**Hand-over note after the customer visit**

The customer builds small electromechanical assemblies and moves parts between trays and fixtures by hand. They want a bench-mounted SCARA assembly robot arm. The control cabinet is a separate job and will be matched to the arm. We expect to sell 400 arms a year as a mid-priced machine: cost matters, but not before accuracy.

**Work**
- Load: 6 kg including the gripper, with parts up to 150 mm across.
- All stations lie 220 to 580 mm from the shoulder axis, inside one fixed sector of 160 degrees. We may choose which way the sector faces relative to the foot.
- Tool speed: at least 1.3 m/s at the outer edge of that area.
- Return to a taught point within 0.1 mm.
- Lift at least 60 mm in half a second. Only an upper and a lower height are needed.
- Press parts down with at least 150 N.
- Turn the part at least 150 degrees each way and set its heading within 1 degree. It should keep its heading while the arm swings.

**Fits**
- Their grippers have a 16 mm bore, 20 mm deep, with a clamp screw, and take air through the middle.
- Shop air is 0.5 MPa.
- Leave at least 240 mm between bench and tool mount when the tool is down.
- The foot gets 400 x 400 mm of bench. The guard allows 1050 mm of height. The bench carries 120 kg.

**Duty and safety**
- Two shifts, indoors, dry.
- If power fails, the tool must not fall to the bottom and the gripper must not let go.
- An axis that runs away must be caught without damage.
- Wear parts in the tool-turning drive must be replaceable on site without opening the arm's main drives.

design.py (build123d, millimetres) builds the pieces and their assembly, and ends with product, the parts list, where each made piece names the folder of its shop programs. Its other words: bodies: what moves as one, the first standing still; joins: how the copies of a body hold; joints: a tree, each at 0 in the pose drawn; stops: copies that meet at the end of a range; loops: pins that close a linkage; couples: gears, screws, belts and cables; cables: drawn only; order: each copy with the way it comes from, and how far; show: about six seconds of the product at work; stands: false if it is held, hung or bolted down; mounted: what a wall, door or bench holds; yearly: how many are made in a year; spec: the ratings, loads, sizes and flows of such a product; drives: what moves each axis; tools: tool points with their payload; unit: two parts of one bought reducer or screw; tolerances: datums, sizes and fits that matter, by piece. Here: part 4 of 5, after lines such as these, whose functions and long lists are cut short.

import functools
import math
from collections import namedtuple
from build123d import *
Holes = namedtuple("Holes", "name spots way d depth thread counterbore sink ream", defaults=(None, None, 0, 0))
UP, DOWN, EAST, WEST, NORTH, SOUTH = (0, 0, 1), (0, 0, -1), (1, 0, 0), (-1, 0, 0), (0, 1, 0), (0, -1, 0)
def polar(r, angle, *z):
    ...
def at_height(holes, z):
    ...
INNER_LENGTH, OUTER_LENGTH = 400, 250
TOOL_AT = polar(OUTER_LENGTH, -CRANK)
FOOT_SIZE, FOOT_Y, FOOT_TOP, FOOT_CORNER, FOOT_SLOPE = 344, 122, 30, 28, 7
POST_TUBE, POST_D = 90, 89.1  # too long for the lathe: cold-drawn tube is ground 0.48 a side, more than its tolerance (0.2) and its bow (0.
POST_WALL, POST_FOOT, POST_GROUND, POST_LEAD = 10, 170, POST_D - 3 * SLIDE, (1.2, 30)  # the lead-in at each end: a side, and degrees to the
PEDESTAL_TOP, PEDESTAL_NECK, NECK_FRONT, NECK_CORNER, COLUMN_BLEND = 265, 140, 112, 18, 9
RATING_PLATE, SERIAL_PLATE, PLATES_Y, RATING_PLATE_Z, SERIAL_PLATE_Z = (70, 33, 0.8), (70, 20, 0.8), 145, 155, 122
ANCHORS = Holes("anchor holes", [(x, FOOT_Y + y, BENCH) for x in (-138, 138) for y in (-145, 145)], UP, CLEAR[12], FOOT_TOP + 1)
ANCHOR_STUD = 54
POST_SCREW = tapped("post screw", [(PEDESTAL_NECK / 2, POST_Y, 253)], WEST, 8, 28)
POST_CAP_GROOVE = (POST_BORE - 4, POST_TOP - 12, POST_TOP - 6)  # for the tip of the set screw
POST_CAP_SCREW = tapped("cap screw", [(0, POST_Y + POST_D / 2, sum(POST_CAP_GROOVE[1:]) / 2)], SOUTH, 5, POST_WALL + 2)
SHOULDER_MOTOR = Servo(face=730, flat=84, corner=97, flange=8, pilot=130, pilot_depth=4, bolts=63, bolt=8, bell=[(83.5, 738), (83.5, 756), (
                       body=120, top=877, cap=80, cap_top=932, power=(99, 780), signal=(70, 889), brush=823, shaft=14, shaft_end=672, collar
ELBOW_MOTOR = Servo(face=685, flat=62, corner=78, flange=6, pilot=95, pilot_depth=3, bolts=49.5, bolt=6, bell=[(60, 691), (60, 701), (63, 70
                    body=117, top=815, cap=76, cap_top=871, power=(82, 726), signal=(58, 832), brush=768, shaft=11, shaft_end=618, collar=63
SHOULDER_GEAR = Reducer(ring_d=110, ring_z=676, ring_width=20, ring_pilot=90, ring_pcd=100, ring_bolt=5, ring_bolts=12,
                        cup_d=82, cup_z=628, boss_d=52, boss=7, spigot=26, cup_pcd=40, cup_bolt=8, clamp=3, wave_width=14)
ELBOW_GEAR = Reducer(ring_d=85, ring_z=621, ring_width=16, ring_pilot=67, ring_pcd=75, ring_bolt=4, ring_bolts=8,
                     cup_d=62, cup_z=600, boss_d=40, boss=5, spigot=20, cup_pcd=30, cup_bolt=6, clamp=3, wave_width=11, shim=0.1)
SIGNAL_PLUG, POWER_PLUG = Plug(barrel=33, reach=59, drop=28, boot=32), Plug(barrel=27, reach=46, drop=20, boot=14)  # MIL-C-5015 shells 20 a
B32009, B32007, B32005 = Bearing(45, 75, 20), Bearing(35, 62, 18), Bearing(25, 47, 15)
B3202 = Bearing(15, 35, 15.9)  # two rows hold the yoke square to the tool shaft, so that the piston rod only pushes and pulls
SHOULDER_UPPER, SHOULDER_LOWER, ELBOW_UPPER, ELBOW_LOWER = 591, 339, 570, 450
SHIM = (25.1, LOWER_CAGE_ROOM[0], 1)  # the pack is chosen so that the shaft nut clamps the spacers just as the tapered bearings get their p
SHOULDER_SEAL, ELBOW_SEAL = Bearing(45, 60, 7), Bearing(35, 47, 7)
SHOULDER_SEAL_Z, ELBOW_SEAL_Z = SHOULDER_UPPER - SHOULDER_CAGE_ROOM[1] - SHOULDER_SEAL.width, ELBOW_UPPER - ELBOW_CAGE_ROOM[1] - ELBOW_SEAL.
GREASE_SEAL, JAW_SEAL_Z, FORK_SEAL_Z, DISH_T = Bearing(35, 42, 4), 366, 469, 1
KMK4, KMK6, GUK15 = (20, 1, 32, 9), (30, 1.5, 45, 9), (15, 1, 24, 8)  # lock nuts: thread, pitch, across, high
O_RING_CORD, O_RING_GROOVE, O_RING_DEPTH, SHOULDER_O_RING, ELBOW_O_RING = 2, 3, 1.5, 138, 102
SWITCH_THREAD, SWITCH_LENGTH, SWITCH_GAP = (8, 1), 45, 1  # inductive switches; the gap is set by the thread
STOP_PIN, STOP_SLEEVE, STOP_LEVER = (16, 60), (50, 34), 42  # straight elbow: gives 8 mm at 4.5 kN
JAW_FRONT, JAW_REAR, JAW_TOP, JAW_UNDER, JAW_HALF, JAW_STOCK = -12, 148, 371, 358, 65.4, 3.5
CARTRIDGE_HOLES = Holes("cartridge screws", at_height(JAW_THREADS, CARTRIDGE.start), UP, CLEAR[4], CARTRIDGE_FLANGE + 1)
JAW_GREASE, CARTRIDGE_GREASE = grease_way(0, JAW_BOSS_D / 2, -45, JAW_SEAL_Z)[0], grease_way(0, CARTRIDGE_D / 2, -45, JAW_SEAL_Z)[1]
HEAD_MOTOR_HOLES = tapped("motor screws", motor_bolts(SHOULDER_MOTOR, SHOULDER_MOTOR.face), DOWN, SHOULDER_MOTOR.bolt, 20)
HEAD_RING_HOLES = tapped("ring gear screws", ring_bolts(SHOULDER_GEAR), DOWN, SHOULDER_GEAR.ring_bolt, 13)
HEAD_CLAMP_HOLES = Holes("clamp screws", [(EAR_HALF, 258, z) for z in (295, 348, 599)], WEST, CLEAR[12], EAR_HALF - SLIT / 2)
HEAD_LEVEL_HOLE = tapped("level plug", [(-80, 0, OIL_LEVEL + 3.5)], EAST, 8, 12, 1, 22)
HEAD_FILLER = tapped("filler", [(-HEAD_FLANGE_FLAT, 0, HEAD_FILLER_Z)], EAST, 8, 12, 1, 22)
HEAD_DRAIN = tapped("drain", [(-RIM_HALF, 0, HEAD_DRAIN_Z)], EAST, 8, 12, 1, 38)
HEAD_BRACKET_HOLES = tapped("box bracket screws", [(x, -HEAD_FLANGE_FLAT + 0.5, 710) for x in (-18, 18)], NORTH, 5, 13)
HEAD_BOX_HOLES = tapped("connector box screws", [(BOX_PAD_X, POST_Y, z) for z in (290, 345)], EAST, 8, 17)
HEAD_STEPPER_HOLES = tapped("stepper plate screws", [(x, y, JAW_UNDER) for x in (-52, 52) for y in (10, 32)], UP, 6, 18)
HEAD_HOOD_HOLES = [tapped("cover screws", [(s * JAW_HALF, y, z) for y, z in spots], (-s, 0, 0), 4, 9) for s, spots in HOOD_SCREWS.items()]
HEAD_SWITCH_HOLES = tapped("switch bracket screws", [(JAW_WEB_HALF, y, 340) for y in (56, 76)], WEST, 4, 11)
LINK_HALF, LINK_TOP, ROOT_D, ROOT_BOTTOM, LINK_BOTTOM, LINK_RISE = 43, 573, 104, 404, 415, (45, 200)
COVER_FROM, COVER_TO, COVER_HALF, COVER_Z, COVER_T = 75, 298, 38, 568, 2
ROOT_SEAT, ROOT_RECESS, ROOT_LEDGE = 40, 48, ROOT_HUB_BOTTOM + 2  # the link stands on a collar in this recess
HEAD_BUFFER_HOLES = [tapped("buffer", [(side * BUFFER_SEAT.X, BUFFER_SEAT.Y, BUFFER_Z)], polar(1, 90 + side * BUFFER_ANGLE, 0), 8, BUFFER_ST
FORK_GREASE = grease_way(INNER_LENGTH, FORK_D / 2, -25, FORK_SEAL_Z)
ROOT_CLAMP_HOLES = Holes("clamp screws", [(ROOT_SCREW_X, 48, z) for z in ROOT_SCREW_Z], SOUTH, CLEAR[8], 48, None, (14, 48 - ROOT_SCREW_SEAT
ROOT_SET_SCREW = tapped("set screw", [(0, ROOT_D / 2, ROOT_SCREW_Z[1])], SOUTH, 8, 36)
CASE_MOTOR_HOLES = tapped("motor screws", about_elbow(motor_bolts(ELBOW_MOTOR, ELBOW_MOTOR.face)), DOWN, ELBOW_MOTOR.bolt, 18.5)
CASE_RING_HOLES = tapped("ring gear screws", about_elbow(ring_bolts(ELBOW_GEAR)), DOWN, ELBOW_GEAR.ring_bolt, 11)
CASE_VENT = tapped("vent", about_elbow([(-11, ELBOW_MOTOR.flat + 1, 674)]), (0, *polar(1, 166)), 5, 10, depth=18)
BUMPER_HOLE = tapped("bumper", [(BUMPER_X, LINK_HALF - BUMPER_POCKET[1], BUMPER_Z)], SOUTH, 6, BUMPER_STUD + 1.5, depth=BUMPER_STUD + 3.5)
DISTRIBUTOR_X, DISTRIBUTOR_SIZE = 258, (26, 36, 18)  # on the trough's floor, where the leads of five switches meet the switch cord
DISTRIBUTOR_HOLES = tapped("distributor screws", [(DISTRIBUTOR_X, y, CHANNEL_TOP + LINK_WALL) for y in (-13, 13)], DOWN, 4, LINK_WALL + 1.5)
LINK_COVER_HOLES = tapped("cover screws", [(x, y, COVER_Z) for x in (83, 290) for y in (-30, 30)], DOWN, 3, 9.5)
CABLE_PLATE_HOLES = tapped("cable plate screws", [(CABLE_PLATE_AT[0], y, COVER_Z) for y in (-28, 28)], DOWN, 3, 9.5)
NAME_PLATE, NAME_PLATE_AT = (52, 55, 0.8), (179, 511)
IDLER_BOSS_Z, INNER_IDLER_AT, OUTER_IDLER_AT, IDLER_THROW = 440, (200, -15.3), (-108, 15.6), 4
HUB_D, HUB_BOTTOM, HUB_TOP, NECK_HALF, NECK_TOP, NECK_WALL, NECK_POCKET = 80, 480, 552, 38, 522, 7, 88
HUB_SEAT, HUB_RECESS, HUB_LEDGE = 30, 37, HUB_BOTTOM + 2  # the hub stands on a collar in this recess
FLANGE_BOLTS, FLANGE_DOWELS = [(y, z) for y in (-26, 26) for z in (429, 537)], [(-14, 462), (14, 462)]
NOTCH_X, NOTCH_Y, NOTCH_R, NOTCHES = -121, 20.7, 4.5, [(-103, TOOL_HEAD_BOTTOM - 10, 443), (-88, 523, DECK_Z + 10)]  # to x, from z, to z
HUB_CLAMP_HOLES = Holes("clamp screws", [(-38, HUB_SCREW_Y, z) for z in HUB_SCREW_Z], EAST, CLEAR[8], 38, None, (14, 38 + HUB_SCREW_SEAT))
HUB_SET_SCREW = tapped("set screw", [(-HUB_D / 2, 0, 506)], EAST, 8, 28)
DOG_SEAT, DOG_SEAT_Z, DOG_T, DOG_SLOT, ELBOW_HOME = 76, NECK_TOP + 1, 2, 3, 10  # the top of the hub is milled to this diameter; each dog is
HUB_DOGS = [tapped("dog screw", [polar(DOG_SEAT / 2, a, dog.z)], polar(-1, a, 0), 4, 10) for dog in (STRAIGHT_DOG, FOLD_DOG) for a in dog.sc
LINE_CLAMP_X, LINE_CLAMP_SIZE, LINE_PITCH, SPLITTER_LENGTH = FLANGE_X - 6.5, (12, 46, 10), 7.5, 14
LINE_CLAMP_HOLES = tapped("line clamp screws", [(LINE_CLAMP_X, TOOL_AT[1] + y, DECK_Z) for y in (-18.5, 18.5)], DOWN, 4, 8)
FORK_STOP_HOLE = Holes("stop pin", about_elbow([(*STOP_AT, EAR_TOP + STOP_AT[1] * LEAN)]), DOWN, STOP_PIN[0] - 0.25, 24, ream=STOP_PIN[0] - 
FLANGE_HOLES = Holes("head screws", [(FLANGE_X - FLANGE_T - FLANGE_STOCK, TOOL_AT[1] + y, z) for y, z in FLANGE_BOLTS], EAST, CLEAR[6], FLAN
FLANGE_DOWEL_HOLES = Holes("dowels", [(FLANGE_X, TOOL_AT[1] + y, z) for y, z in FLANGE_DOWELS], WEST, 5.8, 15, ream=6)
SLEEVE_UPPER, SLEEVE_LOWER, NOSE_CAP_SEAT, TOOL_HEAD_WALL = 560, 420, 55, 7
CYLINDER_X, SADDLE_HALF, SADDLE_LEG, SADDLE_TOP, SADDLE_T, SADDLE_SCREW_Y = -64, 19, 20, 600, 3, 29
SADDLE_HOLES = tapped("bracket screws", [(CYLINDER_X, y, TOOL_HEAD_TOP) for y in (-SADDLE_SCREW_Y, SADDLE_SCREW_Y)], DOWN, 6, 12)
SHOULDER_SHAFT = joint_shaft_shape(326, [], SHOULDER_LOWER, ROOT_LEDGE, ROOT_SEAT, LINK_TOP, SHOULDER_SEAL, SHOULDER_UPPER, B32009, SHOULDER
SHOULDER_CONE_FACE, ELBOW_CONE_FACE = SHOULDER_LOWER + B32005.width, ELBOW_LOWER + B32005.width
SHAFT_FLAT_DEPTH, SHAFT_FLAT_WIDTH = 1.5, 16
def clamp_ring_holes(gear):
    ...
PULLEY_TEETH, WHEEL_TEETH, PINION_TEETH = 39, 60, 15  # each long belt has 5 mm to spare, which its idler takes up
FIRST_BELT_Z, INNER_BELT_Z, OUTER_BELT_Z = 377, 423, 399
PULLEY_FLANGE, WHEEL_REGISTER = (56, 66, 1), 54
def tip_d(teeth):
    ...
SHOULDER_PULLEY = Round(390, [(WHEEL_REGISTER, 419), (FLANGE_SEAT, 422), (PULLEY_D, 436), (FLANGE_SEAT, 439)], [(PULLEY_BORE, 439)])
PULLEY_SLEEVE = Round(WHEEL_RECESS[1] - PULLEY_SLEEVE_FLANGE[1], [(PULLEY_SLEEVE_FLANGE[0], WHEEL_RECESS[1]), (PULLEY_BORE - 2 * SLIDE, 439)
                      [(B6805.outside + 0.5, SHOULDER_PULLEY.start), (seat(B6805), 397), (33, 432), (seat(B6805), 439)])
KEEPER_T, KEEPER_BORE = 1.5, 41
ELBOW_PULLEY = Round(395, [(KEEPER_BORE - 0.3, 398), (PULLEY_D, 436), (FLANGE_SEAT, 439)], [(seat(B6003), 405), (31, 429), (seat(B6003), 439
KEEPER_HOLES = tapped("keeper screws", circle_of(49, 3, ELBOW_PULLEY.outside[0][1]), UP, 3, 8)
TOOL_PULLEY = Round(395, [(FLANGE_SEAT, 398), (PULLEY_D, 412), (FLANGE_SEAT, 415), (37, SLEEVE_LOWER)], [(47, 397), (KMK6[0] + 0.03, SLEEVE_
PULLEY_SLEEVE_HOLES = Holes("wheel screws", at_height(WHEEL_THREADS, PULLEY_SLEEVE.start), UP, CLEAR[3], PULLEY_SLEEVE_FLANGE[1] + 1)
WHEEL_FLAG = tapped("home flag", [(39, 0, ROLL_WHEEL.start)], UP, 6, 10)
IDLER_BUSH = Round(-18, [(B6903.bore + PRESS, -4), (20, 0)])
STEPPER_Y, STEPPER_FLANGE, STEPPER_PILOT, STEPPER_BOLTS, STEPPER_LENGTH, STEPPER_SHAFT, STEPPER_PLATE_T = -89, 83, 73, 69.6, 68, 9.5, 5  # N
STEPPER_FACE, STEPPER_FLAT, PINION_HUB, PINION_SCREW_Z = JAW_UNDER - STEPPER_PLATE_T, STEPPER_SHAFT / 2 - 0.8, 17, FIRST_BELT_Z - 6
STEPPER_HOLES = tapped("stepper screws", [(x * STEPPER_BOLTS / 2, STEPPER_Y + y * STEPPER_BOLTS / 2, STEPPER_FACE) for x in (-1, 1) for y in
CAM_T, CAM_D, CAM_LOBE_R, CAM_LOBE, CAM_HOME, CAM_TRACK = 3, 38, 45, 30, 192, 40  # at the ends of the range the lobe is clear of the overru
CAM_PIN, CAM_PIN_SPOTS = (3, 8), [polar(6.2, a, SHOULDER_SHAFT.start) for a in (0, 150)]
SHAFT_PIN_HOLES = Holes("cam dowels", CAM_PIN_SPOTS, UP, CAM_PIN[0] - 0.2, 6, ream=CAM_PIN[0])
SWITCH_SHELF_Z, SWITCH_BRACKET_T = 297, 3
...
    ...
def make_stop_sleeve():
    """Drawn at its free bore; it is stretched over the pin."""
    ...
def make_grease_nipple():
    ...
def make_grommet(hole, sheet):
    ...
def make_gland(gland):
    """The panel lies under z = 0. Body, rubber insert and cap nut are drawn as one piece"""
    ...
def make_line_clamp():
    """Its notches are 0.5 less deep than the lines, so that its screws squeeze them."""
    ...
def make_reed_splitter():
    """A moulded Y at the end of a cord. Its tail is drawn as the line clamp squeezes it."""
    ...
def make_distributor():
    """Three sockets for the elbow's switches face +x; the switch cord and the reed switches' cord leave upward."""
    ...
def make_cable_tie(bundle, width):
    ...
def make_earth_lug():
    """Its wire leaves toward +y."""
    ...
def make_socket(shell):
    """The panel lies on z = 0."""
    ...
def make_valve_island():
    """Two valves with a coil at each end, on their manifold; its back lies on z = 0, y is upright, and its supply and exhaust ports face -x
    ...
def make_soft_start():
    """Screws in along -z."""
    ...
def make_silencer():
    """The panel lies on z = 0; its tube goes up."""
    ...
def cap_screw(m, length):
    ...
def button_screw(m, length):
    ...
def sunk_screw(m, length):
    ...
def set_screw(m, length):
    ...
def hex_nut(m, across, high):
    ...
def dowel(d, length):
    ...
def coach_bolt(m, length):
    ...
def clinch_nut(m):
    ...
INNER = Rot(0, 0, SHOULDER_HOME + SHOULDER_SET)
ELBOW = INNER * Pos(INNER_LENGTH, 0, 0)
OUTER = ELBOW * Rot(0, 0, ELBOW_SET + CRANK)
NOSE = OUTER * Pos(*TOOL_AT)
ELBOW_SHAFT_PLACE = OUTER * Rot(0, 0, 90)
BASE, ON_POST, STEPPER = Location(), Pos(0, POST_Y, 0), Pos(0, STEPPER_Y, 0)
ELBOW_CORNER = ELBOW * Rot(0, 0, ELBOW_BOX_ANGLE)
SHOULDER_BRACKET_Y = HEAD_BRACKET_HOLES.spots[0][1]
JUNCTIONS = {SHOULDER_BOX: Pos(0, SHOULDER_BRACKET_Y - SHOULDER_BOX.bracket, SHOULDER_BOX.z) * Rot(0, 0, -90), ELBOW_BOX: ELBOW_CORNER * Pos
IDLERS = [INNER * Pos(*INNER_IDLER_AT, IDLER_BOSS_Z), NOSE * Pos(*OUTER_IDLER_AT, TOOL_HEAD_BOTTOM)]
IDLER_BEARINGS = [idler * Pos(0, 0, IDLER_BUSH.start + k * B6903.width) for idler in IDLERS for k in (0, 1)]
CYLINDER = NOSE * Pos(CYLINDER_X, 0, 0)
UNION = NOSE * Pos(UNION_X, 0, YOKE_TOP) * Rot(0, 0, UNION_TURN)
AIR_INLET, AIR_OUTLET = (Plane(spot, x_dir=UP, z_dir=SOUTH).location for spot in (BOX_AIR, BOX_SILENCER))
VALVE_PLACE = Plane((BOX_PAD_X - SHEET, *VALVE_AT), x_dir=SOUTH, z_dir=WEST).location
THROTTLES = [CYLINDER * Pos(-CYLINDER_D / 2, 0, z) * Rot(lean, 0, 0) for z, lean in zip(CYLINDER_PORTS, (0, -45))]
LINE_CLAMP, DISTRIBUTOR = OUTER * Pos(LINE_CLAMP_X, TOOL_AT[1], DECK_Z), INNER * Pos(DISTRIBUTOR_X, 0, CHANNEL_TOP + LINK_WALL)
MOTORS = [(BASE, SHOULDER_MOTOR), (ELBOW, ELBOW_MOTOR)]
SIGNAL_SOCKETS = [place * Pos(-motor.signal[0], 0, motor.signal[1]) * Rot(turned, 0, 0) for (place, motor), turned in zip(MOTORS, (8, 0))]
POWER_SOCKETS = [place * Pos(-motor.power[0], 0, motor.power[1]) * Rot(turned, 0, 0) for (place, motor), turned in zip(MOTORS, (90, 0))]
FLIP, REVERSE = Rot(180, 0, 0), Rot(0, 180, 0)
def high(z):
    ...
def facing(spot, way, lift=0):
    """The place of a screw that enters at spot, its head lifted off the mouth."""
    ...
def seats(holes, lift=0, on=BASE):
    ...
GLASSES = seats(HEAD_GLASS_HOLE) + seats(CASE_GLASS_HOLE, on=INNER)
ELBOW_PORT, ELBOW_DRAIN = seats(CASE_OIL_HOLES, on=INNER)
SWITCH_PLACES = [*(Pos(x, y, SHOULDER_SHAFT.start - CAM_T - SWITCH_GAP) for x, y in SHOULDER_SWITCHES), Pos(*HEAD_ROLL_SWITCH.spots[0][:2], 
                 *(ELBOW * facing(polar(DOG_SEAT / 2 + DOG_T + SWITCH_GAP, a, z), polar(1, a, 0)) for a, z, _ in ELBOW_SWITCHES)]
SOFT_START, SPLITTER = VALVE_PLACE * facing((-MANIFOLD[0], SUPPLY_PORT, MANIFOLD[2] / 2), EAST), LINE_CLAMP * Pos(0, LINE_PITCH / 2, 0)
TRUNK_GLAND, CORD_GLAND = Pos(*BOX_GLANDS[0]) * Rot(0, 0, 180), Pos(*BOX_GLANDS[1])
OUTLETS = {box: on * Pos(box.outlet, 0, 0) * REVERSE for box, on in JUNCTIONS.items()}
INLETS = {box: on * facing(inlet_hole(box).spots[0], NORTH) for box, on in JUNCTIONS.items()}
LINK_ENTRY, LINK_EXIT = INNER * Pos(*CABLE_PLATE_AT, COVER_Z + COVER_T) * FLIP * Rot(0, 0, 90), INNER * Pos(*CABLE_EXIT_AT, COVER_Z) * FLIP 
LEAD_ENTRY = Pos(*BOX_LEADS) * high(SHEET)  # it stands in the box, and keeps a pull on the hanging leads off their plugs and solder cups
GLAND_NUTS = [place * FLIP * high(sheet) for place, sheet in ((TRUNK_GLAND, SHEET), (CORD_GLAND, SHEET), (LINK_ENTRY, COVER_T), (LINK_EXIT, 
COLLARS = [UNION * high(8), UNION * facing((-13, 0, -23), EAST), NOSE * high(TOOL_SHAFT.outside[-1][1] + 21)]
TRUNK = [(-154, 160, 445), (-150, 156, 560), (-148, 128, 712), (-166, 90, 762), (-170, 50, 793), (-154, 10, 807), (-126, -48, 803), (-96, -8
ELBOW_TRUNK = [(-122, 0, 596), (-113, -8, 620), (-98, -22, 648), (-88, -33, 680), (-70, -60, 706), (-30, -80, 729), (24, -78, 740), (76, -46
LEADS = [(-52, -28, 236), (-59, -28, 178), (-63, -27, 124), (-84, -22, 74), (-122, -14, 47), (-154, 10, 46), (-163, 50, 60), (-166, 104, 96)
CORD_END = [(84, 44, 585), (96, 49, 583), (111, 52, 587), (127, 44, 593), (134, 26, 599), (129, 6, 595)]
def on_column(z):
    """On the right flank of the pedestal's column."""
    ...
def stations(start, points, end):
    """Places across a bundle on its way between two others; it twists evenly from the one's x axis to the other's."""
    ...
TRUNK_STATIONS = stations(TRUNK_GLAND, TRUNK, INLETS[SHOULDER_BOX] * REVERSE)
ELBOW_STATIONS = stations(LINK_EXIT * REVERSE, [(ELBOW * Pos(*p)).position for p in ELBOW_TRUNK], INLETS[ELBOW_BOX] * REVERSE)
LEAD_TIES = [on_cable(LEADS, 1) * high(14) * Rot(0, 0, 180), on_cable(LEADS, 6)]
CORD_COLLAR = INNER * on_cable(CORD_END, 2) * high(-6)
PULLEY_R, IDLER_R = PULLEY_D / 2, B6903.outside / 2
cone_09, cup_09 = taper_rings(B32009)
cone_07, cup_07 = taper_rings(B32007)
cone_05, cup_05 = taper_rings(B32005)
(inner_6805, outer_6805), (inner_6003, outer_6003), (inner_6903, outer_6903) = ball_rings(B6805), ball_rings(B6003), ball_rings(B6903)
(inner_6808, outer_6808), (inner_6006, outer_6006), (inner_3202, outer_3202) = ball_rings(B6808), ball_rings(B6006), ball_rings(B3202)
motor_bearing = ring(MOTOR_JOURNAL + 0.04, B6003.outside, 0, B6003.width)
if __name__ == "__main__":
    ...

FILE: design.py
    lower_bearings = [INNER * high(SHOULDER_CONE_FACE) * FLIP, OUTER * high(ELBOW_CONE_FACE) * FLIP]
    shoulder_pulley_bearings = [high(z) for _, z in PULLEY_SLEEVE.inside[::2]]
    elbow_pulley_bearings = [ELBOW * high(ELBOW_PULLEY.start), ELBOW * high(ELBOW_PULLEY.inside[1][1])]
    flanges = [place * high(z) for place, shape in ((BASE, SHOULDER_PULLEY), (NOSE, TOOL_PULLEY)) for z in (toothed(shape)[0] - PULLEY_FLANGE[2], toothed(shape)[1])]
    flange, shaft_nut, shim = ring(*PULLEY_FLANGE[:2], 0, PULLEY_FLANGE[2], 0), lock_nut(KMK4), ring(*SHIM[:2], 0, SHIM[2], 0)
    grease_seal, grease_dish, nipple = lip_seal(GREASE_SEAL), make_grease_dish(), make_grease_nipple()
    shaft_ends = [INNER * facing((0, 0, SHOULDER_SHAFT.start - CAM_T), UP), OUTER * facing((0, 0, ELBOW_PULLEY.start), UP)]
    motor_ends = [place * facing((0, 0, motor.shaft_end - 0.5), UP) for place, motor in MOTORS]
    anchors = seats(Holes("anchors", at_height(ANCHORS, FOOT_TOP), DOWN, 0, 0))
    anchor_washer, anchor_bolt, anchor_stud, anchor_nut = ring(13.5, 44, 0, 4), coach_bolt(12, FOOT_TOP + 4), dowel(12, ANCHOR_STUD), hex_nut(12, 18, 10.8)
    end_washer, wave_washer, washer_m5, washer_m6 = ring(6.6, 22, 0, 2, 0), ring(5.5, 18, 0, 2, 0), ring(5.3, 10, 0, 1, 0), ring(6.4, 12, 0, 1.6, 0)
    nut_m6, switch_nut, union_nut, clinch, standoff = hex_nut(6, 10, 5.2), hex_nut(8, 13, 4), hex_nut(UNION_THREAD, 13, 4), clinch_nut(4), ring(3, STANDOFF_HOLE, 0, STANDOFF, 0)
    socket_nut, nut_m4, earth = clinch_nut(3), hex_nut(4, 7, 3.2), facing(EARTH_AT, NORTH, SHEET)
    set_m8, oil_plug, pin_6, cam_pin = set_screw(8, 20), set_screw(8, 8), dowel(6, 20), dowel(*CAM_PIN)
    idler_bush, switch, buffer = make_idler_bush(), make_switch(), make_buffer()
    elbow_stop = seats(FORK_STOP_HOLE, on=INNER)[0]
    signal_plug, signal_boot, power_plug, power_boot = make_plug(SIGNAL_PLUG), make_boot(SIGNAL_PLUG), make_plug(POWER_PLUG), make_boot(POWER_PLUG)
    glass_ring, glass_window, throttle, reed, bulkhead, collar = make_glass_ring(), make_glass_window(), make_throttle(), make_reed_switch(), make_bulkhead(), ring(6, 9.5, 0, 12, 0.6)

    nose_screw, lead_tie, arm_gland, gland_nut = sunk_screw(3, 10), make_cable_tie(8.5, 4.8), make_gland(ARM_GLAND), hex_nut(ARM_GLAND.thread, ARM_GLAND.across, GLAND_NUT)
    assembly = Compound(children=[
        make_pedestal(),  # Pedestal-1
        *[place * anchor_washer for place in anchors],  # Anchor washer
        *[place * high(4) * anchor_bolt for place in anchors[1::2]],  # Anchor bolt
        *[place * high(-FOOT_TOP) * anchor_stud for place in anchors[::2]],  # Anchor stud
        *[place * high(4) * anchor_nut for place in anchors[::2]],  # Anchor nut
        on_column(RATING_PLATE_Z) * make_rating_plate(),  # Rating plate-1
        on_column(SERIAL_PLATE_Z) * make_serial_plate(),  # Serial plate-1
        make_post(),  # Post-1
        seats(POST_SCREW, (POST_GROUND - PEDESTAL_NECK) / 2 + 20)[0] * set_screw(8, 20),  # Post screw-1
        ON_POST * make_post_cap(),  # Post cap-1
        seats(POST_CAP_SCREW, (POST_CAP_GROOVE[0] - POST_D) / 2 + 10)[0] * set_screw(5, 10),  # Post cap screw-1
        make_head(),  # Head-1
        *[place * cap_screw(12, 50) for place in seats(HEAD_CLAMP_HOLES)],  # Head clamp screw
        # shoulder
        high(SHOULDER_SEAL_Z) * lip_seal(SHOULDER_SEAL),  # Shoulder seal-1
        high(SHOULDER_UPPER) * cup_09,  # Shoulder bearing cup-1
        high(SHOULDER_UPPER) * cone_09,  # Shoulder bearing cone-1
        make_bearing_cartridge(),  # Bearing cartridge-1
        *[place * cap_screw(4, 12) for place in seats(CARTRIDGE_HOLES)],  # Cartridge screw
        *[place * cup_05 for place in lower_bearings],  # Lower bearing cup
        *[place * cone_05 for place in lower_bearings],  # Lower bearing cone
        *[place * grease_seal for place in (high(JAW_SEAL_Z), ELBOW * high(FORK_SEAL_Z))],  # Grease seal
        *[place * nipple for place in seats(JAW_GREASE) + seats(FORK_GREASE[0], on=INNER)],  # Grease nipple
        *[place * FLIP * shim for place in lower_bearings],  # Shim pack
        *[place * high(B32005.width) * FLIP * grease_dish for place in lower_bearings],  # Grease dish
        *[place * high(B32005.width + DISH_T) * shaft_nut for place in lower_bearings],  # Shaft nut
        make_seal_sleeve(),  # Seal sleeve-1
        make_shoulder_collar(),  # Shoulder collar-1
        INNER * make_shoulder_shaft(),  # Shoulder shaft-1
        INNER * flexible_cup(SHOULDER_GEAR),  # Shoulder flexspline-1
        INNER * make_shoulder_clamp_ring(),  # Shoulder clamp ring-1
        *[place * cap_screw(8, 20) for place in seats(clamp_ring_holes(SHOULDER_GEAR), on=INNER)],  # Shoulder cup screw
        ring_gear(SHOULDER_GEAR),  # Shoulder ring gear-1
        *[place * cap_screw(5, 30) for place in seats(HEAD_RING_HOLES, SHOULDER_GEAR.ring_width)],  # Shoulder ring screw
        wave_generator(SHOULDER_GEAR, SHOULDER_MOTOR),  # Shoulder wave generator-1
        high(SHOULDER_MOTOR.face - O_RING_DEPTH + 0.75) * o_ring(SHOULDER_O_RING),  # Shoulder O-ring-1
        motor_case(SHOULDER_MOTOR),  # Shoulder motor-1
        motor_armature(SHOULDER_MOTOR),  # Shoulder armature-1
        *[high(z) * motor_bearing for z in motor_levels(SHOULDER_MOTOR)[::3]],  # Shoulder motor bearing
        feedback_stator(SHOULDER_MOTOR),  # Shoulder encoder-1
        feedback_rotor(SHOULDER_MOTOR),  # Shoulder code disc-1
        motor_cap(SHOULDER_MOTOR),  # Shoulder motor cap-1
        *[place * cap_screw(8, 25) for place in seats(HEAD_MOTOR_HOLES, SHOULDER_MOTOR.flange)],  # Shoulder motor screw
        *[place * wave_washer for place in motor_ends],  # Motor end washer
        *[place * high(2) * cap_screw(5, 12) for place in motor_ends],  # Wave generator screw
        *[place * cam_pin for place in seats(SHAFT_PIN_HOLES, CAM_T - 0.2 - CAM_PIN[1], INNER)],  # Cam dowel
        INNER * make_switch_cam(),  # Switch cam-1
        *[place * end_washer for place in shaft_ends],  # End washer
        *[place * high(2) * cap_screw(6, 12) for place in shaft_ends],  # End screw
        make_switch_bracket(),  # Switch bracket-1
        *[place * cap_screw(4, 12) for place in seats(HEAD_SWITCH_HOLES, SWITCH_BRACKET_T)],  # Switch bracket screw
        *[place * switch for place in SWITCH_PLACES],  # Proximity switch
        *[place * switch_nut for place in seats(SWITCH_SHELF_HOLES)],  # Switch nut
        *[seats(holes)[0] * buffer for holes in HEAD_BUFFER_HOLES],  # Shoulder buffer
        elbow_stop * high(0.6 - FORK_STOP_HOLE.depth) * dowel(*STOP_PIN),  # Elbow stop pin-1
        elbow_stop * high(0.6) * make_stop_sleeve(),  # Elbow stop sleeve-1
        seats(BUMPER_HOLE, on=INNER)[0] * make_bumper(),  # Bumper-1
        *[place * glass_ring for place in GLASSES],  # Sight glass ring
        *[place * glass_window for place in GLASSES],  # Sight glass
        *[place * high(-2) * oil_plug for place in [*seats(HEAD_DRAIN), ELBOW_PORT, *seats(HEAD_LEVEL_HOLE)]],  # Oil plug
        seats(HEAD_FILLER)[0] * make_breather(),  # Breather-1
        seats(CASE_VENT, -3, INNER)[0] * set_screw(5, 5),  # Vent plug-1
        ELBOW_DRAIN * make_drain_cock(),  # Drain cock-1
        # inner link
        INNER * make_inner_link(),  # Inner link-1
        *[place * cap_screw(8, 40) for place in seats(ROOT_CLAMP_HOLES, -ROOT_CLAMP_HOLES.counterbore[1], INNER)],  # Root clamp screw
        *[place * set_m8 for place in seats(ROOT_SET_SCREW, ROOT_SEAT / 2 - SHAFT_FLAT_DEPTH + 20 - ROOT_D / 2, INNER) + seats(HUB_SET_SCREW, HUB_SEAT / 2 - SHAFT_FLAT_DEPTH + 20 - HUB_D / 2, OUTER)],  # Shaft set screw
        INNER * make_link_cover(),  # Link cover-1
        *[place * button_screw(3, 8) for place in seats(LINK_COVER_HOLES, COVER_T, INNER)],  # Link cover screw
        INNER * make_cable_plate(),  # Cable plate-1
        *[place * cap_screw(3, 10) for place in seats(CABLE_PLATE_HOLES, 2 * COVER_T, INNER)],  # Cable plate screw
        DISTRIBUTOR * make_distributor(),  # Switch distributor-1
        *[place * cap_screw(4, 25) for place in seats(DISTRIBUTOR_HOLES, DISTRIBUTOR_SIZE[2], INNER)],  # Distributor screw
        INNER * facing((NAME_PLATE_AT[0], LINK_HALF, NAME_PLATE_AT[1]), SOUTH) * make_name_plate(),  # Name plate-1
        # elbow
        ELBOW * high(ELBOW_SEAL_Z) * lip_seal(ELBOW_SEAL),  # Elbow seal-1
        ELBOW * high(ELBOW_UPPER) * cup_07,  # Elbow bearing cup-1
        ELBOW * high(ELBOW_UPPER) * cone_07,  # Elbow bearing cone-1
        ELBOW_SHAFT_PLACE * make_elbow_shaft(),  # Elbow shaft-1
        ELBOW_SHAFT_PLACE * make_friction_shim(),  # Friction shim-1
        ELBOW * make_elbow_collar(),  # Elbow collar-1
        ELBOW_SHAFT_PLACE * flexible_cup(ELBOW_GEAR),  # Elbow flexspline-1
        ELBOW_SHAFT_PLACE * make_elbow_clamp_ring(),  # Elbow clamp ring-1
        *[place * cap_screw(6, 16) for place in seats(clamp_ring_holes(ELBOW_GEAR), on=ELBOW_SHAFT_PLACE)],  # Elbow cup screw
        ELBOW * ring_gear(ELBOW_GEAR),  # Elbow ring gear-1
        *[place * cap_screw(4, 25) for place in seats(CASE_RING_HOLES, ELBOW_GEAR.ring_width, INNER)],  # Elbow ring screw
        ELBOW * wave_generator(ELBOW_GEAR, ELBOW_MOTOR),  # Elbow wave generator-1
        ELBOW * high(ELBOW_MOTOR.face - O_RING_DEPTH + 0.75) * o_ring(ELBOW_O_RING),  # Elbow O-ring-1
        ELBOW * motor_case(ELBOW_MOTOR),  # Elbow motor-1
        ELBOW * motor_armature(ELBOW_MOTOR),  # Elbow armature-1
        *[ELBOW * high(z) * motor_bearing for z in motor_levels(ELBOW_MOTOR)[::3]],  # Elbow motor bearing
        ELBOW * feedback_stator(ELBOW_MOTOR),  # Elbow encoder-1
        ELBOW * feedback_rotor(ELBOW_MOTOR),  # Elbow code disc-1
        ELBOW * motor_cap(ELBOW_MOTOR),  # Elbow motor cap-1
        *[place * high(0 if k else ELBOW_BOX.bracket) * cap_screw(6, 20) for k, place in enumerate(seats(CASE_MOTOR_HOLES, ELBOW_MOTOR.flange, INNER))],  # Elbow motor screw
        # outer link and tool head
        OUTER * make_outer_link(),  # Outer link-1
        *[place * cap_screw(8, 35) for place in seats(HUB_CLAMP_HOLES, -HUB_CLAMP_HOLES.counterbore[1], OUTER)],  # Hub clamp screw
        OUTER * make_straight_dog(),  # Straight dog-1
        OUTER * make_fold_dog(),  # Fold dog-1
        *[seats(holes, DOG_T, OUTER)[0] * button_screw(4, 10) for holes in HUB_DOGS],  # Dog screw
        LINE_CLAMP * make_line_clamp(),  # Line clamp-1
        *[place * cap_screw(4, 16) for place in seats(LINE_CLAMP_HOLES, LINE_CLAMP_SIZE[2], OUTER)],  # Line clamp screw
        SPLITTER * make_reed_splitter(),  # Reed splitter-1
        *[place * pin_6 for place in seats(FLANGE_DOWEL_HOLES, -10, OUTER)],  # Head dowel
        NOSE * make_tool_head(),  # Tool head-1
        *[place * cap_screw(6, 30) for place in seats(FLANGE_HOLES, -FLANGE_HOLES.counterbore[1], OUTER)],  # Tool head screw
        *[NOSE * facing((NOTCH_X, y, z), WEST) * Rot(0, 0, 30) * nut_m6 for y, z in FLANGE_BOLTS],  # Tool head nut
        NOSE * high(SLEEVE_UPPER) * outer_6808,  # Upper sleeve bearing outer-1
        NOSE * high(SLEEVE_UPPER) * inner_6808,  # Upper sleeve bearing inner-1
        NOSE * high(SLEEVE_LOWER) * outer_6006,  # Lower sleeve bearing outer-1
        NOSE * high(SLEEVE_LOWER) * inner_6006,  # Lower sleeve bearing inner-1
        NOSE * make_roll_sleeve(),  # Roll sleeve-1
        NOSE * make_sleeve_bush(),  # Sleeve bush-1
        NOSE * make_nose_cap(),  # Nose cap-1
        *[place * nose_screw for place in seats(NOSE_CAP_SINKS, on=NOSE)],  # Nose cap screw
        NOSE * make_spline_nut(),  # Spline nut-1
        *[place * cap_screw(4, 10) for place in seats(SPLINE_HOLES, SPLINE_SCREW_SEAT, NOSE)],  # Spline nut screw
        NOSE * make_tool_shaft(),  # Tool shaft-1
        NOSE * make_cylinder_saddle(),  # Cylinder saddle-1
        *[place * cap_screw(6, 12) for place in seats(SADDLE_HOLES, SADDLE_T, NOSE)],  # Saddle screw
        CYLINDER * make_cylinder(),  # Air cylinder-1
        CYLINDER * make_piston(),  # Piston rod-1
        CYLINDER * high(SADDLE_TOP) * make_cylinder_nut(),  # Cylinder nut-1
        *[place * throttle for place in THROTTLES],  # Throttle
        *[CYLINDER * high(z) * reed for z in REED_Z],  # Reed switch
        NOSE * make_yoke(),  # Yoke-1
        NOSE * high(YOKE_TOP - B3202.width) * outer_3202,  # Yoke bearing outer-1
        NOSE * high(YOKE_TOP - B3202.width) * inner_3202,  # Yoke bearing inner-1
        NOSE * make_yoke_cover(),  # Yoke cover-1
        *[place * cap_screw(3, 8) for place in seats(YOKE_COVER_HOLES, YOKE_COVER_T, NOSE)],  # Yoke cover screw
        NOSE * high(YOKE_TOP) * lock_nut(GUK15),  # Tool shaft nut-1
        NOSE * make_union_plate(),  # Union plate-1
        CYLINDER * high(YOKE_TOP + UNION_PLATE_T) * hex_nut(ROD_D, 16, 5),  # Rod nut-1
        seats(STOP_SCREW_HOLE, NOSE_CAP.outside[-1][1] + 70 - YOKE_TOP, NOSE)[0] * set_screw(6, 70),  # Stop screw-1
        seats(STOP_SCREW_HOLE, on=NOSE)[0] * Rot(0, 0, 30) * nut_m6,  # Stop nut-1
        *[place * bulkhead for place in (UNION, AIR_INLET)],  # Bulkhead union
        *[place * union_nut for place in (UNION * high(UNION_PLATE_T), AIR_INLET * high(SHEET), AIR_OUTLET * high(SHEET))],  # Union nut
        seats(SWIVEL_HOLE, on=NOSE)[0] * make_swivel(),  # Air swivel-1
        *[place * collar for place in COLLARS],  # Tube collar
        CORD_COLLAR * ring(CORD_D, CORD_D + 3, 0, 12, 0.6),  # Cord collar-1
        # roll train
        make_stepper_plate(),  # Stepper plate-1
        *[place * washer_m6 for place in seats(HEAD_STEPPER_HOLES, STEPPER_PLATE_T)],  # Stepper plate washer
        *[place * cap_screw(6, 20) for place in seats(HEAD_STEPPER_HOLES, STEPPER_PLATE_T + 1.6)],  # Stepper plate screw
        STEPPER * make_stepper(),  # Stepper-1
        STEPPER * make_stepper_rotor(),  # Stepper rotor-1
        *[place * cap_screw(5, 12) for place in seats(STEPPER_HOLES, 7)],  # Stepper screw
        STEPPER * make_pinion(),  # Motor pulley-1
        STEPPER * facing((STEPPER_FLAT, 0, PINION_SCREW_Z), WEST, 4) * set_screw(4, 4),  # Motor pulley screw-1
        make_roll_wheel(),  # Roll wheel-1
        *[place * cap_screw(3, 16) for place in seats(PULLEY_SLEEVE_HOLES)],  # Wheel screw
        seats(WHEEL_FLAG)[0] * set_screw(6, 8),  # Home flag-1
        make_shoulder_pulley(),  # Shoulder pulley-1
        make_pulley_sleeve(),  # Pulley sleeve-1
        *[place * outer_6805 for place in shoulder_pulley_bearings],  # Shoulder pulley bearing outer
        *[place * inner_6805 for place in shoulder_pulley_bearings],  # Shoulder pulley bearing inner
        make_shoulder_spacer(),  # Shoulder spacer-1
        ELBOW * make_elbow_pulley(),  # Elbow pulley-1
        ELBOW * make_belt_keeper(),  # Belt keeper-1

        *[place * button_screw(3, 8) for place in seats(KEEPER_HOLES, KEEPER_T, ELBOW)],  # Keeper screw
        *[place * outer_6003 for place in elbow_pulley_bearings],  # Elbow pulley bearing outer
        *[place * inner_6003 for place in elbow_pulley_bearings],  # Elbow pulley bearing inner
        ELBOW * high(ELBOW_PULLEY.inside[0][1]) * make_elbow_spacer(),  # Elbow spacer-1
        NOSE * make_tool_pulley(),  # Tool pulley-1
        NOSE * make_key(),  # Pulley key-1
        NOSE * high(SLEEVE_START) * lock_nut(KMK6),  # Sleeve nut-1
        *[place * flange for place in flanges],  # Pulley flange
        belt([(0, 0, tip_d(WHEEL_TEETH) / 2, 1), (0, STEPPER_Y, tip_d(PINION_TEETH) / 2, 1)], FIRST_BELT_Z),  # Motor belt-1
        INNER * belt([(0, 0, PULLEY_R, 1), (*INNER_IDLER_AT, IDLER_R, -1), (INNER_LENGTH, 0, PULLEY_R, 1)], INNER_BELT_Z),  # Inner belt-1
        NOSE * belt([(-TOOL_AT[0], -TOOL_AT[1], PULLEY_R, 1), (*OUTER_IDLER_AT, IDLER_R, -1), (0, 0, PULLEY_R, 1)], OUTER_BELT_Z),  # Outer belt-1
        *[place * idler_bush for place in IDLERS],  # Idler bush
        *[place * outer_6903 for place in IDLER_BEARINGS],  # Idler bearing outer
        *[place * inner_6903 for place in IDLER_BEARINGS],  # Idler bearing inner
        *[place * facing((IDLER_THROW, 0, IDLER_BUSH.start), UP) * washer_m5 for place in IDLERS],  # Idler washer
        *[place * facing((IDLER_THROW, 0, IDLER_BUSH.start), UP, 1) * cap_screw(5, 30) for place in IDLERS],  # Idler screw
        # covers, boxes and plugs
        make_hood(),  # Hood-1
        Pos(*HOOD_CENTRE) * make_hood_front(),  # Hood front-1
        *[place * button_screw(4, 8) for holes in HEAD_HOOD_HOLES for place in seats(holes, HOOD_HALF - JAW_HALF)],  # Hood screw
        Pos(0, SHOULDER_BRACKET_Y, 0) * Rot(90, 0, 0) * make_shoulder_bracket(),  # Shoulder bracket-1
        *[place * cap_screw(5, 16) for place in seats(HEAD_BRACKET_HOLES, SHOULDER_BOX.bracket)],  # Bracket screw
        ELBOW_CORNER * make_elbow_bracket(),  # Elbow bracket-1
        JUNCTIONS[SHOULDER_BOX] * make_shoulder_box(),  # Shoulder box-1
        JUNCTIONS[ELBOW_BOX] * make_elbow_box(),  # Elbow box-1
        *[place * button_screw(4, 12) for place in seats(back_holes(SHOULDER_BOX), SHOULDER_BOX.bracket, JUNCTIONS[SHOULDER_BOX])],  # Junction screw
        *[place * cap_screw(4, 12) for place in seats(back_holes(ELBOW_BOX), ELBOW_BOX.bracket, JUNCTIONS[ELBOW_BOX])],  # Elbow box screw
        seats(ELBOW_BOX_STUD, on=JUNCTIONS[ELBOW_BOX])[0] * cap_screw(3, 6),  # Bonding screw-1
        INLETS[SHOULDER_BOX] * make_grommet(SHOULDER_BOX.inlet, JUNCTION_WALL),  # Shoulder grommet-1
        INLETS[ELBOW_BOX] * make_grommet(ELBOW_BOX.inlet, JUNCTION_WALL),  # Elbow grommet-1
        *[place * arm_gland for place in (TRUNK_GLAND, OUTLETS[SHOULDER_BOX], LINK_ENTRY, LINK_EXIT)],  # Arm gland
        OUTLETS[ELBOW_BOX] * make_gland(TOOL_GLAND),  # Tool gland-1
        CORD_GLAND * make_gland(MOTOR_GLAND),  # Motor gland-1
        *[place * gland_nut for place in GLAND_NUTS],  # Gland nut
        JUNCTIONS[SHOULDER_BOX] * make_shoulder_lid(),  # Shoulder lid-1
        JUNCTIONS[ELBOW_BOX] * make_elbow_lid(),  # Elbow lid-1
        *[place * cap_screw(3, 8) for box, on in JUNCTIONS.items() for place in seats(lid_holes(box), JUNCTION_LID, on)],  # Junction lid screw
        *[place * signal_plug for place in SIGNAL_SOCKETS],  # Signal plug
        *[place * signal_boot for place in SIGNAL_SOCKETS],  # Signal boot
        *[place * power_plug for place in POWER_SOCKETS],  # Power plug
        *[place * power_boot for place in POWER_SOCKETS],  # Power boot
        INLETS[SHOULDER_BOX] * high(9) * make_cable_tie(BARE_BUNDLE, 7.6),  # Inlet tie-1
        TRUNK_STATIONS[6] * Pos(0, (TRUNK_D - TIED_BUNDLE) / 2) * make_cable_tie(TIED_BUNDLE, 7.6),  # Trunk tie-1
        ELBOW_STATIONS[3] * make_cable_tie(TRUNK_D, 7.6),  # Cable tie-1
        *[place * lead_tie for place in LEAD_TIES],  # Lead tie
        make_connector_box(),  # Connector box-1
        *[place * cap_screw(8, 16) for place in seats(HEAD_BOX_HOLES, SHEET)],  # Connector box screw
        LEAD_ENTRY * make_gland(LEAD_GLAND),  # Lead gland-1
        LEAD_ENTRY * FLIP * high(SHEET) * hex_nut(LEAD_GLAND.thread, LEAD_GLAND.across, GLAND_NUT),  # Lead gland nut-1
        facing((SOCKET_X, BOX_REAR, POWER_SOCKET.z), SOUTH) * make_socket(POWER_SOCKET),  # Power socket-1
        facing((SOCKET_X, BOX_REAR, CONTROL_SOCKET.z), SOUTH) * make_socket(CONTROL_SOCKET),  # Control socket-1
        facing((SOCKET_X, BOX_REAR, FEEDBACK_SOCKET.z), SOUTH) * make_socket(FEEDBACK_SOCKET),  # Feedback socket-1
        *[facing(spot, NORTH, SHEET) * socket_nut for spot in SOCKET_SPOTS],  # Base socket nut
        *[facing(spot, SOUTH, SOCKET_T) * cap_screw(3, 8) for spot in SOCKET_SPOTS],  # Base socket screw
        facing(EARTH_AT, SOUTH) * button_screw(4, 10),  # Earth stud-1
        *[earth * high(z) * nut_m4 for z in (0, 4)],  # Earth nut
        earth * high(3.2) * make_earth_lug(),  # Earth lug-1
        VALVE_PLACE * make_valve_island(),  # Valve island-1
        SOFT_START * make_soft_start(),  # Soft-start valve-1
        AIR_OUTLET * make_silencer(),  # Silencer-1
        *[facing(spot, WEST) * button_screw(4, 8) for spot in VALVE_SPOTS],  # Valve screw
        *[facing(spot, EAST) * standoff for spot in BOARD_SPOTS],  # Board standoff
        BOARD_PLACE * make_interface_board(),  # Interface board-1
        *[facing(spot, EAST, STANDOFF + BOARD_T) * cap_screw(3, 8) for spot in BOARD_SPOTS],  # Board screw
        LID_PLACE * make_box_lid(),  # Box lid-1
        LID_PLACE * facing(LID_STUD_AT, UP) * cap_screw(4, 8),  # Lid stud-1
        LID_PLACE * facing(LID_STUD_AT, DOWN, SHEET) * nut_m4,  # Lid stud nut-1
        *[facing(spot, SOUTH if spot[1] == BOX_FRONT else NORTH, 2 * SHEET + 0.1) * clinch for spot in BOX_LID_SCREWS],  # Lid nut
        *[facing(spot, NORTH if spot[1] == BOX_FRONT else SOUTH) * button_screw(4, 6) for spot in BOX_LID_SCREWS],  # Lid screw
    ])


# ================================================================ product
def at(place, *point):
    return [round(v, 3) for v in (place * Pos(*point)).position]


def toward(place, way):
    return [round(v, 5) for v in (place * Pos(*way)).position - place.position]


def copies(name, *numbers):
    """Name-1 for no numbers, 1 to n for one, a to b for two."""
    first, last = (1, 1) if not numbers else (1, *numbers) if len(numbers) == 1 else numbers
    return [f"{name}-{k}" for k in range(first, last + 1)]


def one(*names):
    return [f"{name}-1" for name in names]


# ---------------------------------------------------------------- cables and air lines
def run(*legs):
    """A cable's points, from legs of (body, place, points); each point looks from its neighbour before to the one after."""
    points = [(body, Vector(at(place, *p))) for body, place, spots in legs for p in spots]
    ways = [((p - points[max(k - 1, 0)][1]).normalized() if k else Vector()) + ((points[k + 1][1] - p).normalized() if k + 1 < len(points) else Vector()) for k, (_, p) in enumerate(points)]
    return [[body, [round(v, 1) for v in p], [round(v, 3) for v in way.normalized()]] for (body, p), way in zip(points, ways)]


def coil(bodies, spine, radius, turns, strand=0.0):
    """Two legs of a line that is coiled round a spine; strand shifts it along by that part of a turn."""
    path, count, spots = Edge.make_spline([Vector(p) for p in spine]), 6 * turns, []
    side = (path % 0).cross(Vector(EAST)).normalized()
    for k in range(count + 1):
        t = (k / 6 + strand) / (turns + 1)
        ahead = path % t
        side = (side - ahead * side.dot(ahead)).normalized()
        x, y = polar(radius, 60 * k)
        spots.append(tuple(path @ t + side * x + ahead.cross(side) * y))
    return (bodies[0], BASE, spots[:count // 2]), (bodies[1], BASE, spots[count // 2:])


def cable(d, *legs, finish="black rubber"):
    return {"d": d, "finish": finish, "through": run(*legs)}


def plug_end(plug, *more):
    return [(-plug.reach, 0, -plug.drop - 23 - plug.boot + 2), *more]


def on_board(plug, above=9):
    return at(BOARD_PLACE, *plug, above)


def in_bundle(k):
    """One of four leads, side by side along their common way."""
    x, y = polar(2.5, 45 + 90 * k)
    return [(a + x, b + y * (not 3 <= n <= 6), c + y * (3 <= n <= 6)) for n, (a, b, c) in enumerate(LEADS)]


BIG_COIL = [(-2, -130, 705), (-14, -128, 678), (-46, -108, 640), (-88, -66, 620), (-104, -30, 612)]
CORD_COIL = [(6, -128, 703), (28, -120, 690), (24, -114, 672), (2, -102, 648), (-20, -88, 618), (-56, -70, 590)]
ELBOW_COIL = [at(ELBOW_CORNER, *p) for p in ((126, 0, 692), (126, 3, 664), (110, 12, 636), (94, 28, 613), (76, 48, 593), (59, 70, 577), (45, 93, 563))]
TUBE, LEAD, TROUGH_BEND = "black plastic", "grey plastic", 30
LIFT, GRIP, SWITCHES, LOWER, POWER, ENCODER = range(6)  # the lines, in the order of a gland's holes


def bundled(body, places, lines, k, spread=1):
    _, x, y = lines[k]
    return [(body, place, [(x * spread, y * spread, 0)]) for place in places]


def gripped(body, place, gland, k, way=1):
    """Through a gland, from its thread to its cap nut; or, with way -1, the other way."""
    return bundled(body, [place * high(z) * (BASE if way > 0 else REVERSE) for z in (-GLAND_THREAD - 2, 8, GLAND_HEIGHT + 3)[::way]], gland.lines, k, GLAND_SPREAD)


def through_junction(body, box, k):
    """In at the grommet, round a quarter turn and out at the gland."""
    inlet, outlet = INLETS[box] * REVERSE, OUTLETS[box]
    bend = stations(inlet, [at(JUNCTIONS[box], box.outlet - 3, -6, box.height / 2 - 2)], outlet * high(8))
    return [*bundled(body, [inlet * high(-12), inlet * high(6), *bend], box.gland.lines, k), *gripped(body, outlet, box.gland, k)[1:]]


def trough_bend(gland):
    """A quarter turn from under a gland of the link toward the other."""
    return [gland * Pos(0, -TROUGH_BEND, GLAND_HEIGHT + 3) * Rot(angle, 0, 0) * Pos(0, TROUGH_BEND, 0) for angle in (45, 90)]


def in_socket(shell, x, z):
    return [(SOCKET_X + x, BOX_REAR - SOCKET_TAIL - y, shell.z + z) for y in (0, 8)]


def from_valve(k, *more):
    return "frame", VALVE_PLACE, [(*VALVE_OUTLETS[k], VALVE_HEIGHT - 6), (*VALVE_OUTLETS[k], VALVE_HEIGHT + 8), *more]


def to_link(k):
    """From the connector box up the trunk, through the shoulder's junction box, down the coils and into the link."""
    hanging = ([*coil(("frame", "inner link"), CORD_COIL, 10, 15, 0.5), ("inner link", INNER, CORD_END)] if k == ENCODER else
               coil(("frame", "inner link"), BIG_COIL, 13, 8, 0.5) if k == POWER else coil(("frame", "inner link"), BIG_COIL, 23, 6, 0.25 * k + 0.1))
    return [*gripped("frame", TRUNK_GLAND, ARM_GLAND, k), *bundled("frame", TRUNK_STATIONS, TRUNK_LINES, k), *through_junction("frame", SHOULDER_BOX, k), *hanging,
            *gripped("inner link", LINK_ENTRY, ARM_GLAND, k), *bundled("inner link", trough_bend(LINK_ENTRY), ARM_GLAND.lines, k, GLAND_SPREAD)]


def along_trough(k):
    return bundled("inner link", [place * REVERSE for place in trough_bend(LINK_EXIT)[::-1]], ARM_GLAND.lines, k, GLAND_SPREAD)


def out_of_link(k):
    return [*(along_trough(k) if k != SWITCHES else []), *gripped("inner link", LINK_EXIT, ARM_GLAND, k, -1)]


def to_tool_head(k):
    """Up the second trunk, through the elbow's junction box, down the coil and under the clamp."""
    y, reach = (k - 1.5) * LINE_PITCH, LINE_CLAMP_SIZE[0] / 2 + 3
    return [*out_of_link(k), *bundled("inner link", ELBOW_STATIONS, TOOL_GLAND.lines, k), *through_junction("inner link", ELBOW_BOX, k),
            *coil(("inner link", "outer link"), ELBOW_COIL, 18, 6, 0.24 * k + 0.1), ("outer link", LINE_CLAMP, [(x, y, LINE_D / 2) for x in ((-reach, 3 - reach) if k == SWITCHES else (-reach, 0, reach))])]


def into_throttle(k):
    return "outer link", THROTTLES[k], [(-14, 0, 24), (-14, 0, 12)]


def pilot_end(k, side):
    x, y = PILOT_PORT
    return "outer link", THROTTLES[k], [(x + 5, side * y, 0), (x - 4, side * y, 0)][::1 - 2 * k]


# Rails, all from the controller. The drive contactor opens the armatures, the stepper and the valves.
#   power socket, 11 of 14 pins:
#     armatures, 75 V, 5 A and 3.5 A (12 A peak): the two servo amplifiers to the power plugs, 1.5 mm2; the open contactor shorts each through a braking resistor
#     stepper, 36 V, 2.8 A a phase: the stepper driver to the leads under the hood
#     earth, 1.5 mm2: one pin to the stud in the connector box, which is bolted to the head, and one to the third pin of each power plug, which earths its motor and link
#   feedback socket, 22 of 24 pins: for each servo, in screened twisted pairs, A, B and index with their complements (RS-422), 5 V 0.15 A and 0 V, the tachogenerator, and the screen.
#     Home is the first index after the home switch's edge; an index comes every 2.3 degrees of the shoulder and every 4.5 of the elbow
#   control socket, 17 pins, to the interface board:
#     valves, 24 V, 0.5 A, fused there: four coils, 0.08 A each. Without current the stroke valve vents both lines, so that the check valves on both of the cylinder's ports shut
#       and the stroke stops where it is; both sides keep their air, and the next move is throttled like any other. The gripper valve stays as it was
#     switches, 24 V, 0.5 A, fused there: three home, two reed, three overrun switches and the one for the approach to the folded end.
#       While that one is open, the controller drops the contactor if the elbow's tachogenerator shows over 40 degrees a second; so does a separate speed monitor in the cabinet,
#       which also drops it if either swing exceeds its set speed, or if a tachogenerator and its encoder disagree or fall silent through a break
#     stop chain: the overrun switches are normally closed and feed one another and the board's relay, so an overrun, a broken core or a pulled plug drops it, and it stays down.
#       Its contact is in series with the speed monitor's, the stop button and the contactor's coil; a hold-to-run release button on the controller lets the arm be jogged back, and sets the relay again
#   air, 0.5 MPa: inlet union, soft-start valve, the manifold's supply port, then the lift, lower and gripper lines; the manifold's exhaust leaves the box through the silencer.
#     From an empty cylinder, the soft start and the throttle in the stroke valve's supply hold the first move to the rated speed
cables = [
    # in the connector box: earth, control socket to board, board to valves, air in and out
    cable(3, ("frame", BASE, [*in_socket(POWER_SOCKET, 0, -10), (SOCKET_X, 226, 207), (SOCKET_X, 232, 198), (SOCKET_X, 244, 200), (SOCKET_X, 253, EARTH_AT[2] + 12)]), finish="green plastic"),
    cable(CORD_D, ("frame", BASE, [*in_socket(CONTROL_SOCKET, 0, 0), (-138, 212, 272), on_board(CONTROLLER_PLUG, 30), on_board(CONTROLLER_PLUG)])),
    cable(4, ("frame", BASE, [on_board(VALVE_PLUG), on_board(VALVE_PLUG, 24), (-122, 150, 266), (-114, 152, 279)])),
    cable(LINE_D, ("frame", AIR_INLET, [(0, 0, 12), (0, 0, 24)]), ("frame", SOFT_START, [(0, 0, SOFT_START_LENGTH + 10), (0, 0, SOFT_START_LENGTH - 2)]), finish=TUBE),
    cable(LINE_D, ("frame", VALVE_PLACE, [(-MANIFOLD[0] - x, EXHAUST_PORT, MANIFOLD[2] / 2) for x in (4, 20)]), ("frame", AIR_OUTLET, [(0, 0, 24), (0, 0, 12)]), finish=TUBE),
    # shoulder motor
    cable(SHOULDER_CORD_D, ("frame", BASE, [*in_socket(FEEDBACK_SOCKET, 6, 6), (-142, 215, 352)]), *gripped("frame", CORD_GLAND, MOTOR_GLAND, 1),
          ("frame", BASE, [(-128, 180, 520), (-124, 72, 672), (-130, 48, 716), (-120, 40, 750), (-121, 27, 784)]), ("frame", SIGNAL_SOCKETS[0], plug_end(SIGNAL_PLUG))),
    cable(SHOULDER_CORD_D, ("frame", BASE, [*in_socket(POWER_SOCKET, -6, 6), (-158, 212, 256), (-162, 207, 320)]), *gripped("frame", CORD_GLAND, MOTOR_GLAND, 0),
          ("frame", BASE, [(-166, 196, 520), (-172, 156, 630), (-174, 112, 672), (-157, 84, 716), (-145, 76, 762)]), ("frame", POWER_SOCKETS[0], plug_end(POWER_PLUG))),
    # the two sleeves
    cable(TRUNK_D, ("frame", BASE, TRUNK)),
    cable(TRUNK_D, ("inner link", ELBOW, ELBOW_TRUNK), ("inner link", INLETS[ELBOW_BOX], [(0, 0, -JUNCTION_WALL)])),
    # air, unbroken from the valves to the cylinder's ports and to the union on the yoke
    cable(LINE_D, from_valve(0, (4, 4, 88), (-12, 34, 80)), *to_link(LIFT), *to_tool_head(LIFT),
          ("outer link", NOSE, [(-122, -22, 559), (-124, -42, 555), (-112, -54, 544), (-96, -50, 548), (-92, -40, 568), (-100, -16, 576), (-101, -3, 556), (-97, -2, 515)]), into_throttle(0), finish=TUBE),
    cable(LINE_D, from_valve(1, (2, 22, 80)), *to_link(LOWER), *to_tool_head(LOWER), ("outer link", NOSE, [(-122, 18, 566), (-122, 30, 590), (-110, 33, 609)]), into_throttle(1), finish=TUBE),
    cable(LINE_D, from_valve(2, (-12, 24, 74)), *to_link(GRIP), *to_tool_head(GRIP),
          ("outer link", NOSE, [(-120, -10, 568), (-114, -22, 588), (-126, -28, 602), (-146, -34, 584), (-152, -42, 560), (-162, -52, 570)]), ("yoke", UNION, [(-60, 0, -42), (-42, 0, -25), (-22, 0, -23)]), finish=TUBE),
    # each port's line opens the other port's check valve
    *[cable(PILOT_D, pilot_end(0, side), ("outer link", NOSE, [(-110, 9 * side, 478), (-109, 8 * side, 505), (-109, 8 * side, 545), (-114, 8 * side, 566), (-112, 7 * side, 580 - 5 * side)]), pilot_end(1, side), finish=TUBE)
      for side in (1, -1)],
    # the elbow's power and encoder cords, unbroken from the sockets to the plugs
    cable(CORD_D, ("frame", BASE, [*in_socket(POWER_SOCKET, 6, 6), (-140, 204, 250), (-148, 174, 320)]), *to_link(POWER), *out_of_link(POWER),
          ("inner link", POWER_SOCKETS[1], plug_end(POWER_PLUG, (-44, 0, -80), (-50, 4, -112))[::-1])),
    cable(CORD_D, ("frame", BASE, [*in_socket(FEEDBACK_SOCKET, -6, -6), (-150, 196, 330), (-157, 170, 352)]), *to_link(ENCODER), *out_of_link(ENCODER),
          ("inner link", SIGNAL_SOCKETS[1], plug_end(SIGNAL_PLUG, (-78, 0, -98), (-95, -3, -124), (-96, -5, -152), (-84, -5, -196))[::-1])),
    # the switch cord to the distributor, the elbow's three switches, and the cord on to the reed switches
    cable(LINE_D, ("frame", BASE, [on_board(ARM_PLUG), on_board(ARM_PLUG, 44), (-162, 176, 224), (-166, 162, 300)]), *to_link(SWITCHES),
          ("inner link", DISTRIBUTOR, [(-50, 3, 60), (-22, 2, 59), (-8, 0, 43), (-7, 0, 24)]), finish=TUBE),
    *[cable(LEAD_D, ("inner link", place, [(0, 0, -SWITCH_LENGTH), (0, 0, -SWITCH_LENGTH - 5)]), ("inner link", DISTRIBUTOR, [(44 - y / 2, y - 2, 50), (38, y, 18), (26, y, 9), (19, y, 9)]), finish=LEAD)
      for place, y in zip(SWITCH_PLACES[4:], (0, -11, 11))],
    cable(LINE_D, ("inner link", DISTRIBUTOR, [(7, 0, 24), (9, 1, 36), (21, 4, 66)]), *to_tool_head(SWITCHES), finish=TUBE),

    *[cable(3, ("outer link", SPLITTER, [(SPLITTER_LENGTH + x, 0, 4.5) for x in (4, 11)]), ("outer link", NOSE, way)) for way in ([(-98, 3, 559), (-86, 0, REED_Z[1])], [(-99, 4, 546), (-90, 5, 516), (-84, 0, REED_Z[0] + 11)])],
    # a lead bonds the elbow's power plug to the link; its spare length is a loop
    cable(3, ("inner link", INNER, [(288, 8, 688), (293, 13, 670), (299, 15, 640), (312, 13, 636), (321, 10, 654), (314, 8, 671), (302, 8, 675), (296, 9, 660), (294, 22, 616), (290, 30, COVER_Z + COVER_T + 2)]), finish=LEAD),
    # gripper air from the union, in loops, to the swivel
    cable(LINE_D, ("yoke", NOSE, [(UNION_X, 0, 658), (UNION_X + 2, -2, 674), (-74, -16, 668), (-54, -14, 648)]), *coil(("yoke", "yoke"), [at(NOSE, *p) for p in ((-66, 12, 668), (-36, 16, 674), (-4, 24, 684))], 21, 4, 0.5),
          ("yoke", NOSE, [(6, 14, 713), (1, 3, 703), (0, 0, 684)]), finish=TUBE),
    # stepper leads and the switches under the hood, hanging in a loop to the connector box
    cable(STEPPER_CORD_D, ("frame", BASE, [(0, -56, 286), (-20, -40, 262), (-38, -22, 190), (-66, 0, 80), (-118, 44, 48), (-158, 100, 76), (-160, 119, 140)]), *gripped("frame", LEAD_ENTRY, LEAD_GLAND, 4),
          ("frame", BASE, [(-162, 130, 210), (-163, 152, 219), (-152, 200, 219), *in_socket(POWER_SOCKET, -6, -4)[::-1]])),
    *[cable(LEAD_D, ("frame", BASE, [at(place, 0, 0, -SWITCH_LENGTH), at(place, 0, 0, -SWITCH_LENGTH - 12), *round_shelf, *in_bundle(k)]), *gripped("frame", LEAD_ENTRY, LEAD_GLAND, k),
            ("frame", BASE, [on_board((plug[0], plug[1] + 12), 52), on_board(plug, 24), on_board(plug)]), finish=LEAD)
      for k, (place, plug, round_shelf) in enumerate(zip(SWITCH_PLACES, (SIGNAL_PLUGS[0], *OVERRUN_PLUGS, SIGNAL_PLUGS[1]), ([], [], [], [(-42, 36, 309), (-52, 38, 296), (-56, 16, 266)])))],
]

# ---------------------------------------------------------------- pieces
YELLOW, GREY, CHARCOAL, BLACK, DARK_STEEL = "#e6c019 paint", "#6d6863 paint", "#2b292c paint", "#17171a paint", "blackened steel"
IRON, CAST_AL, AL, AL_SHEET = "cast iron", "aluminium A356", "aluminium 6061-T6", "aluminium 5052-H32"
SHEET_STEEL, PLATE, C45, CRMO, BRONZE = "steel DC01", "mild steel S235", "steel C45", "alloy steel 42CrMo4", "phosphor bronze"
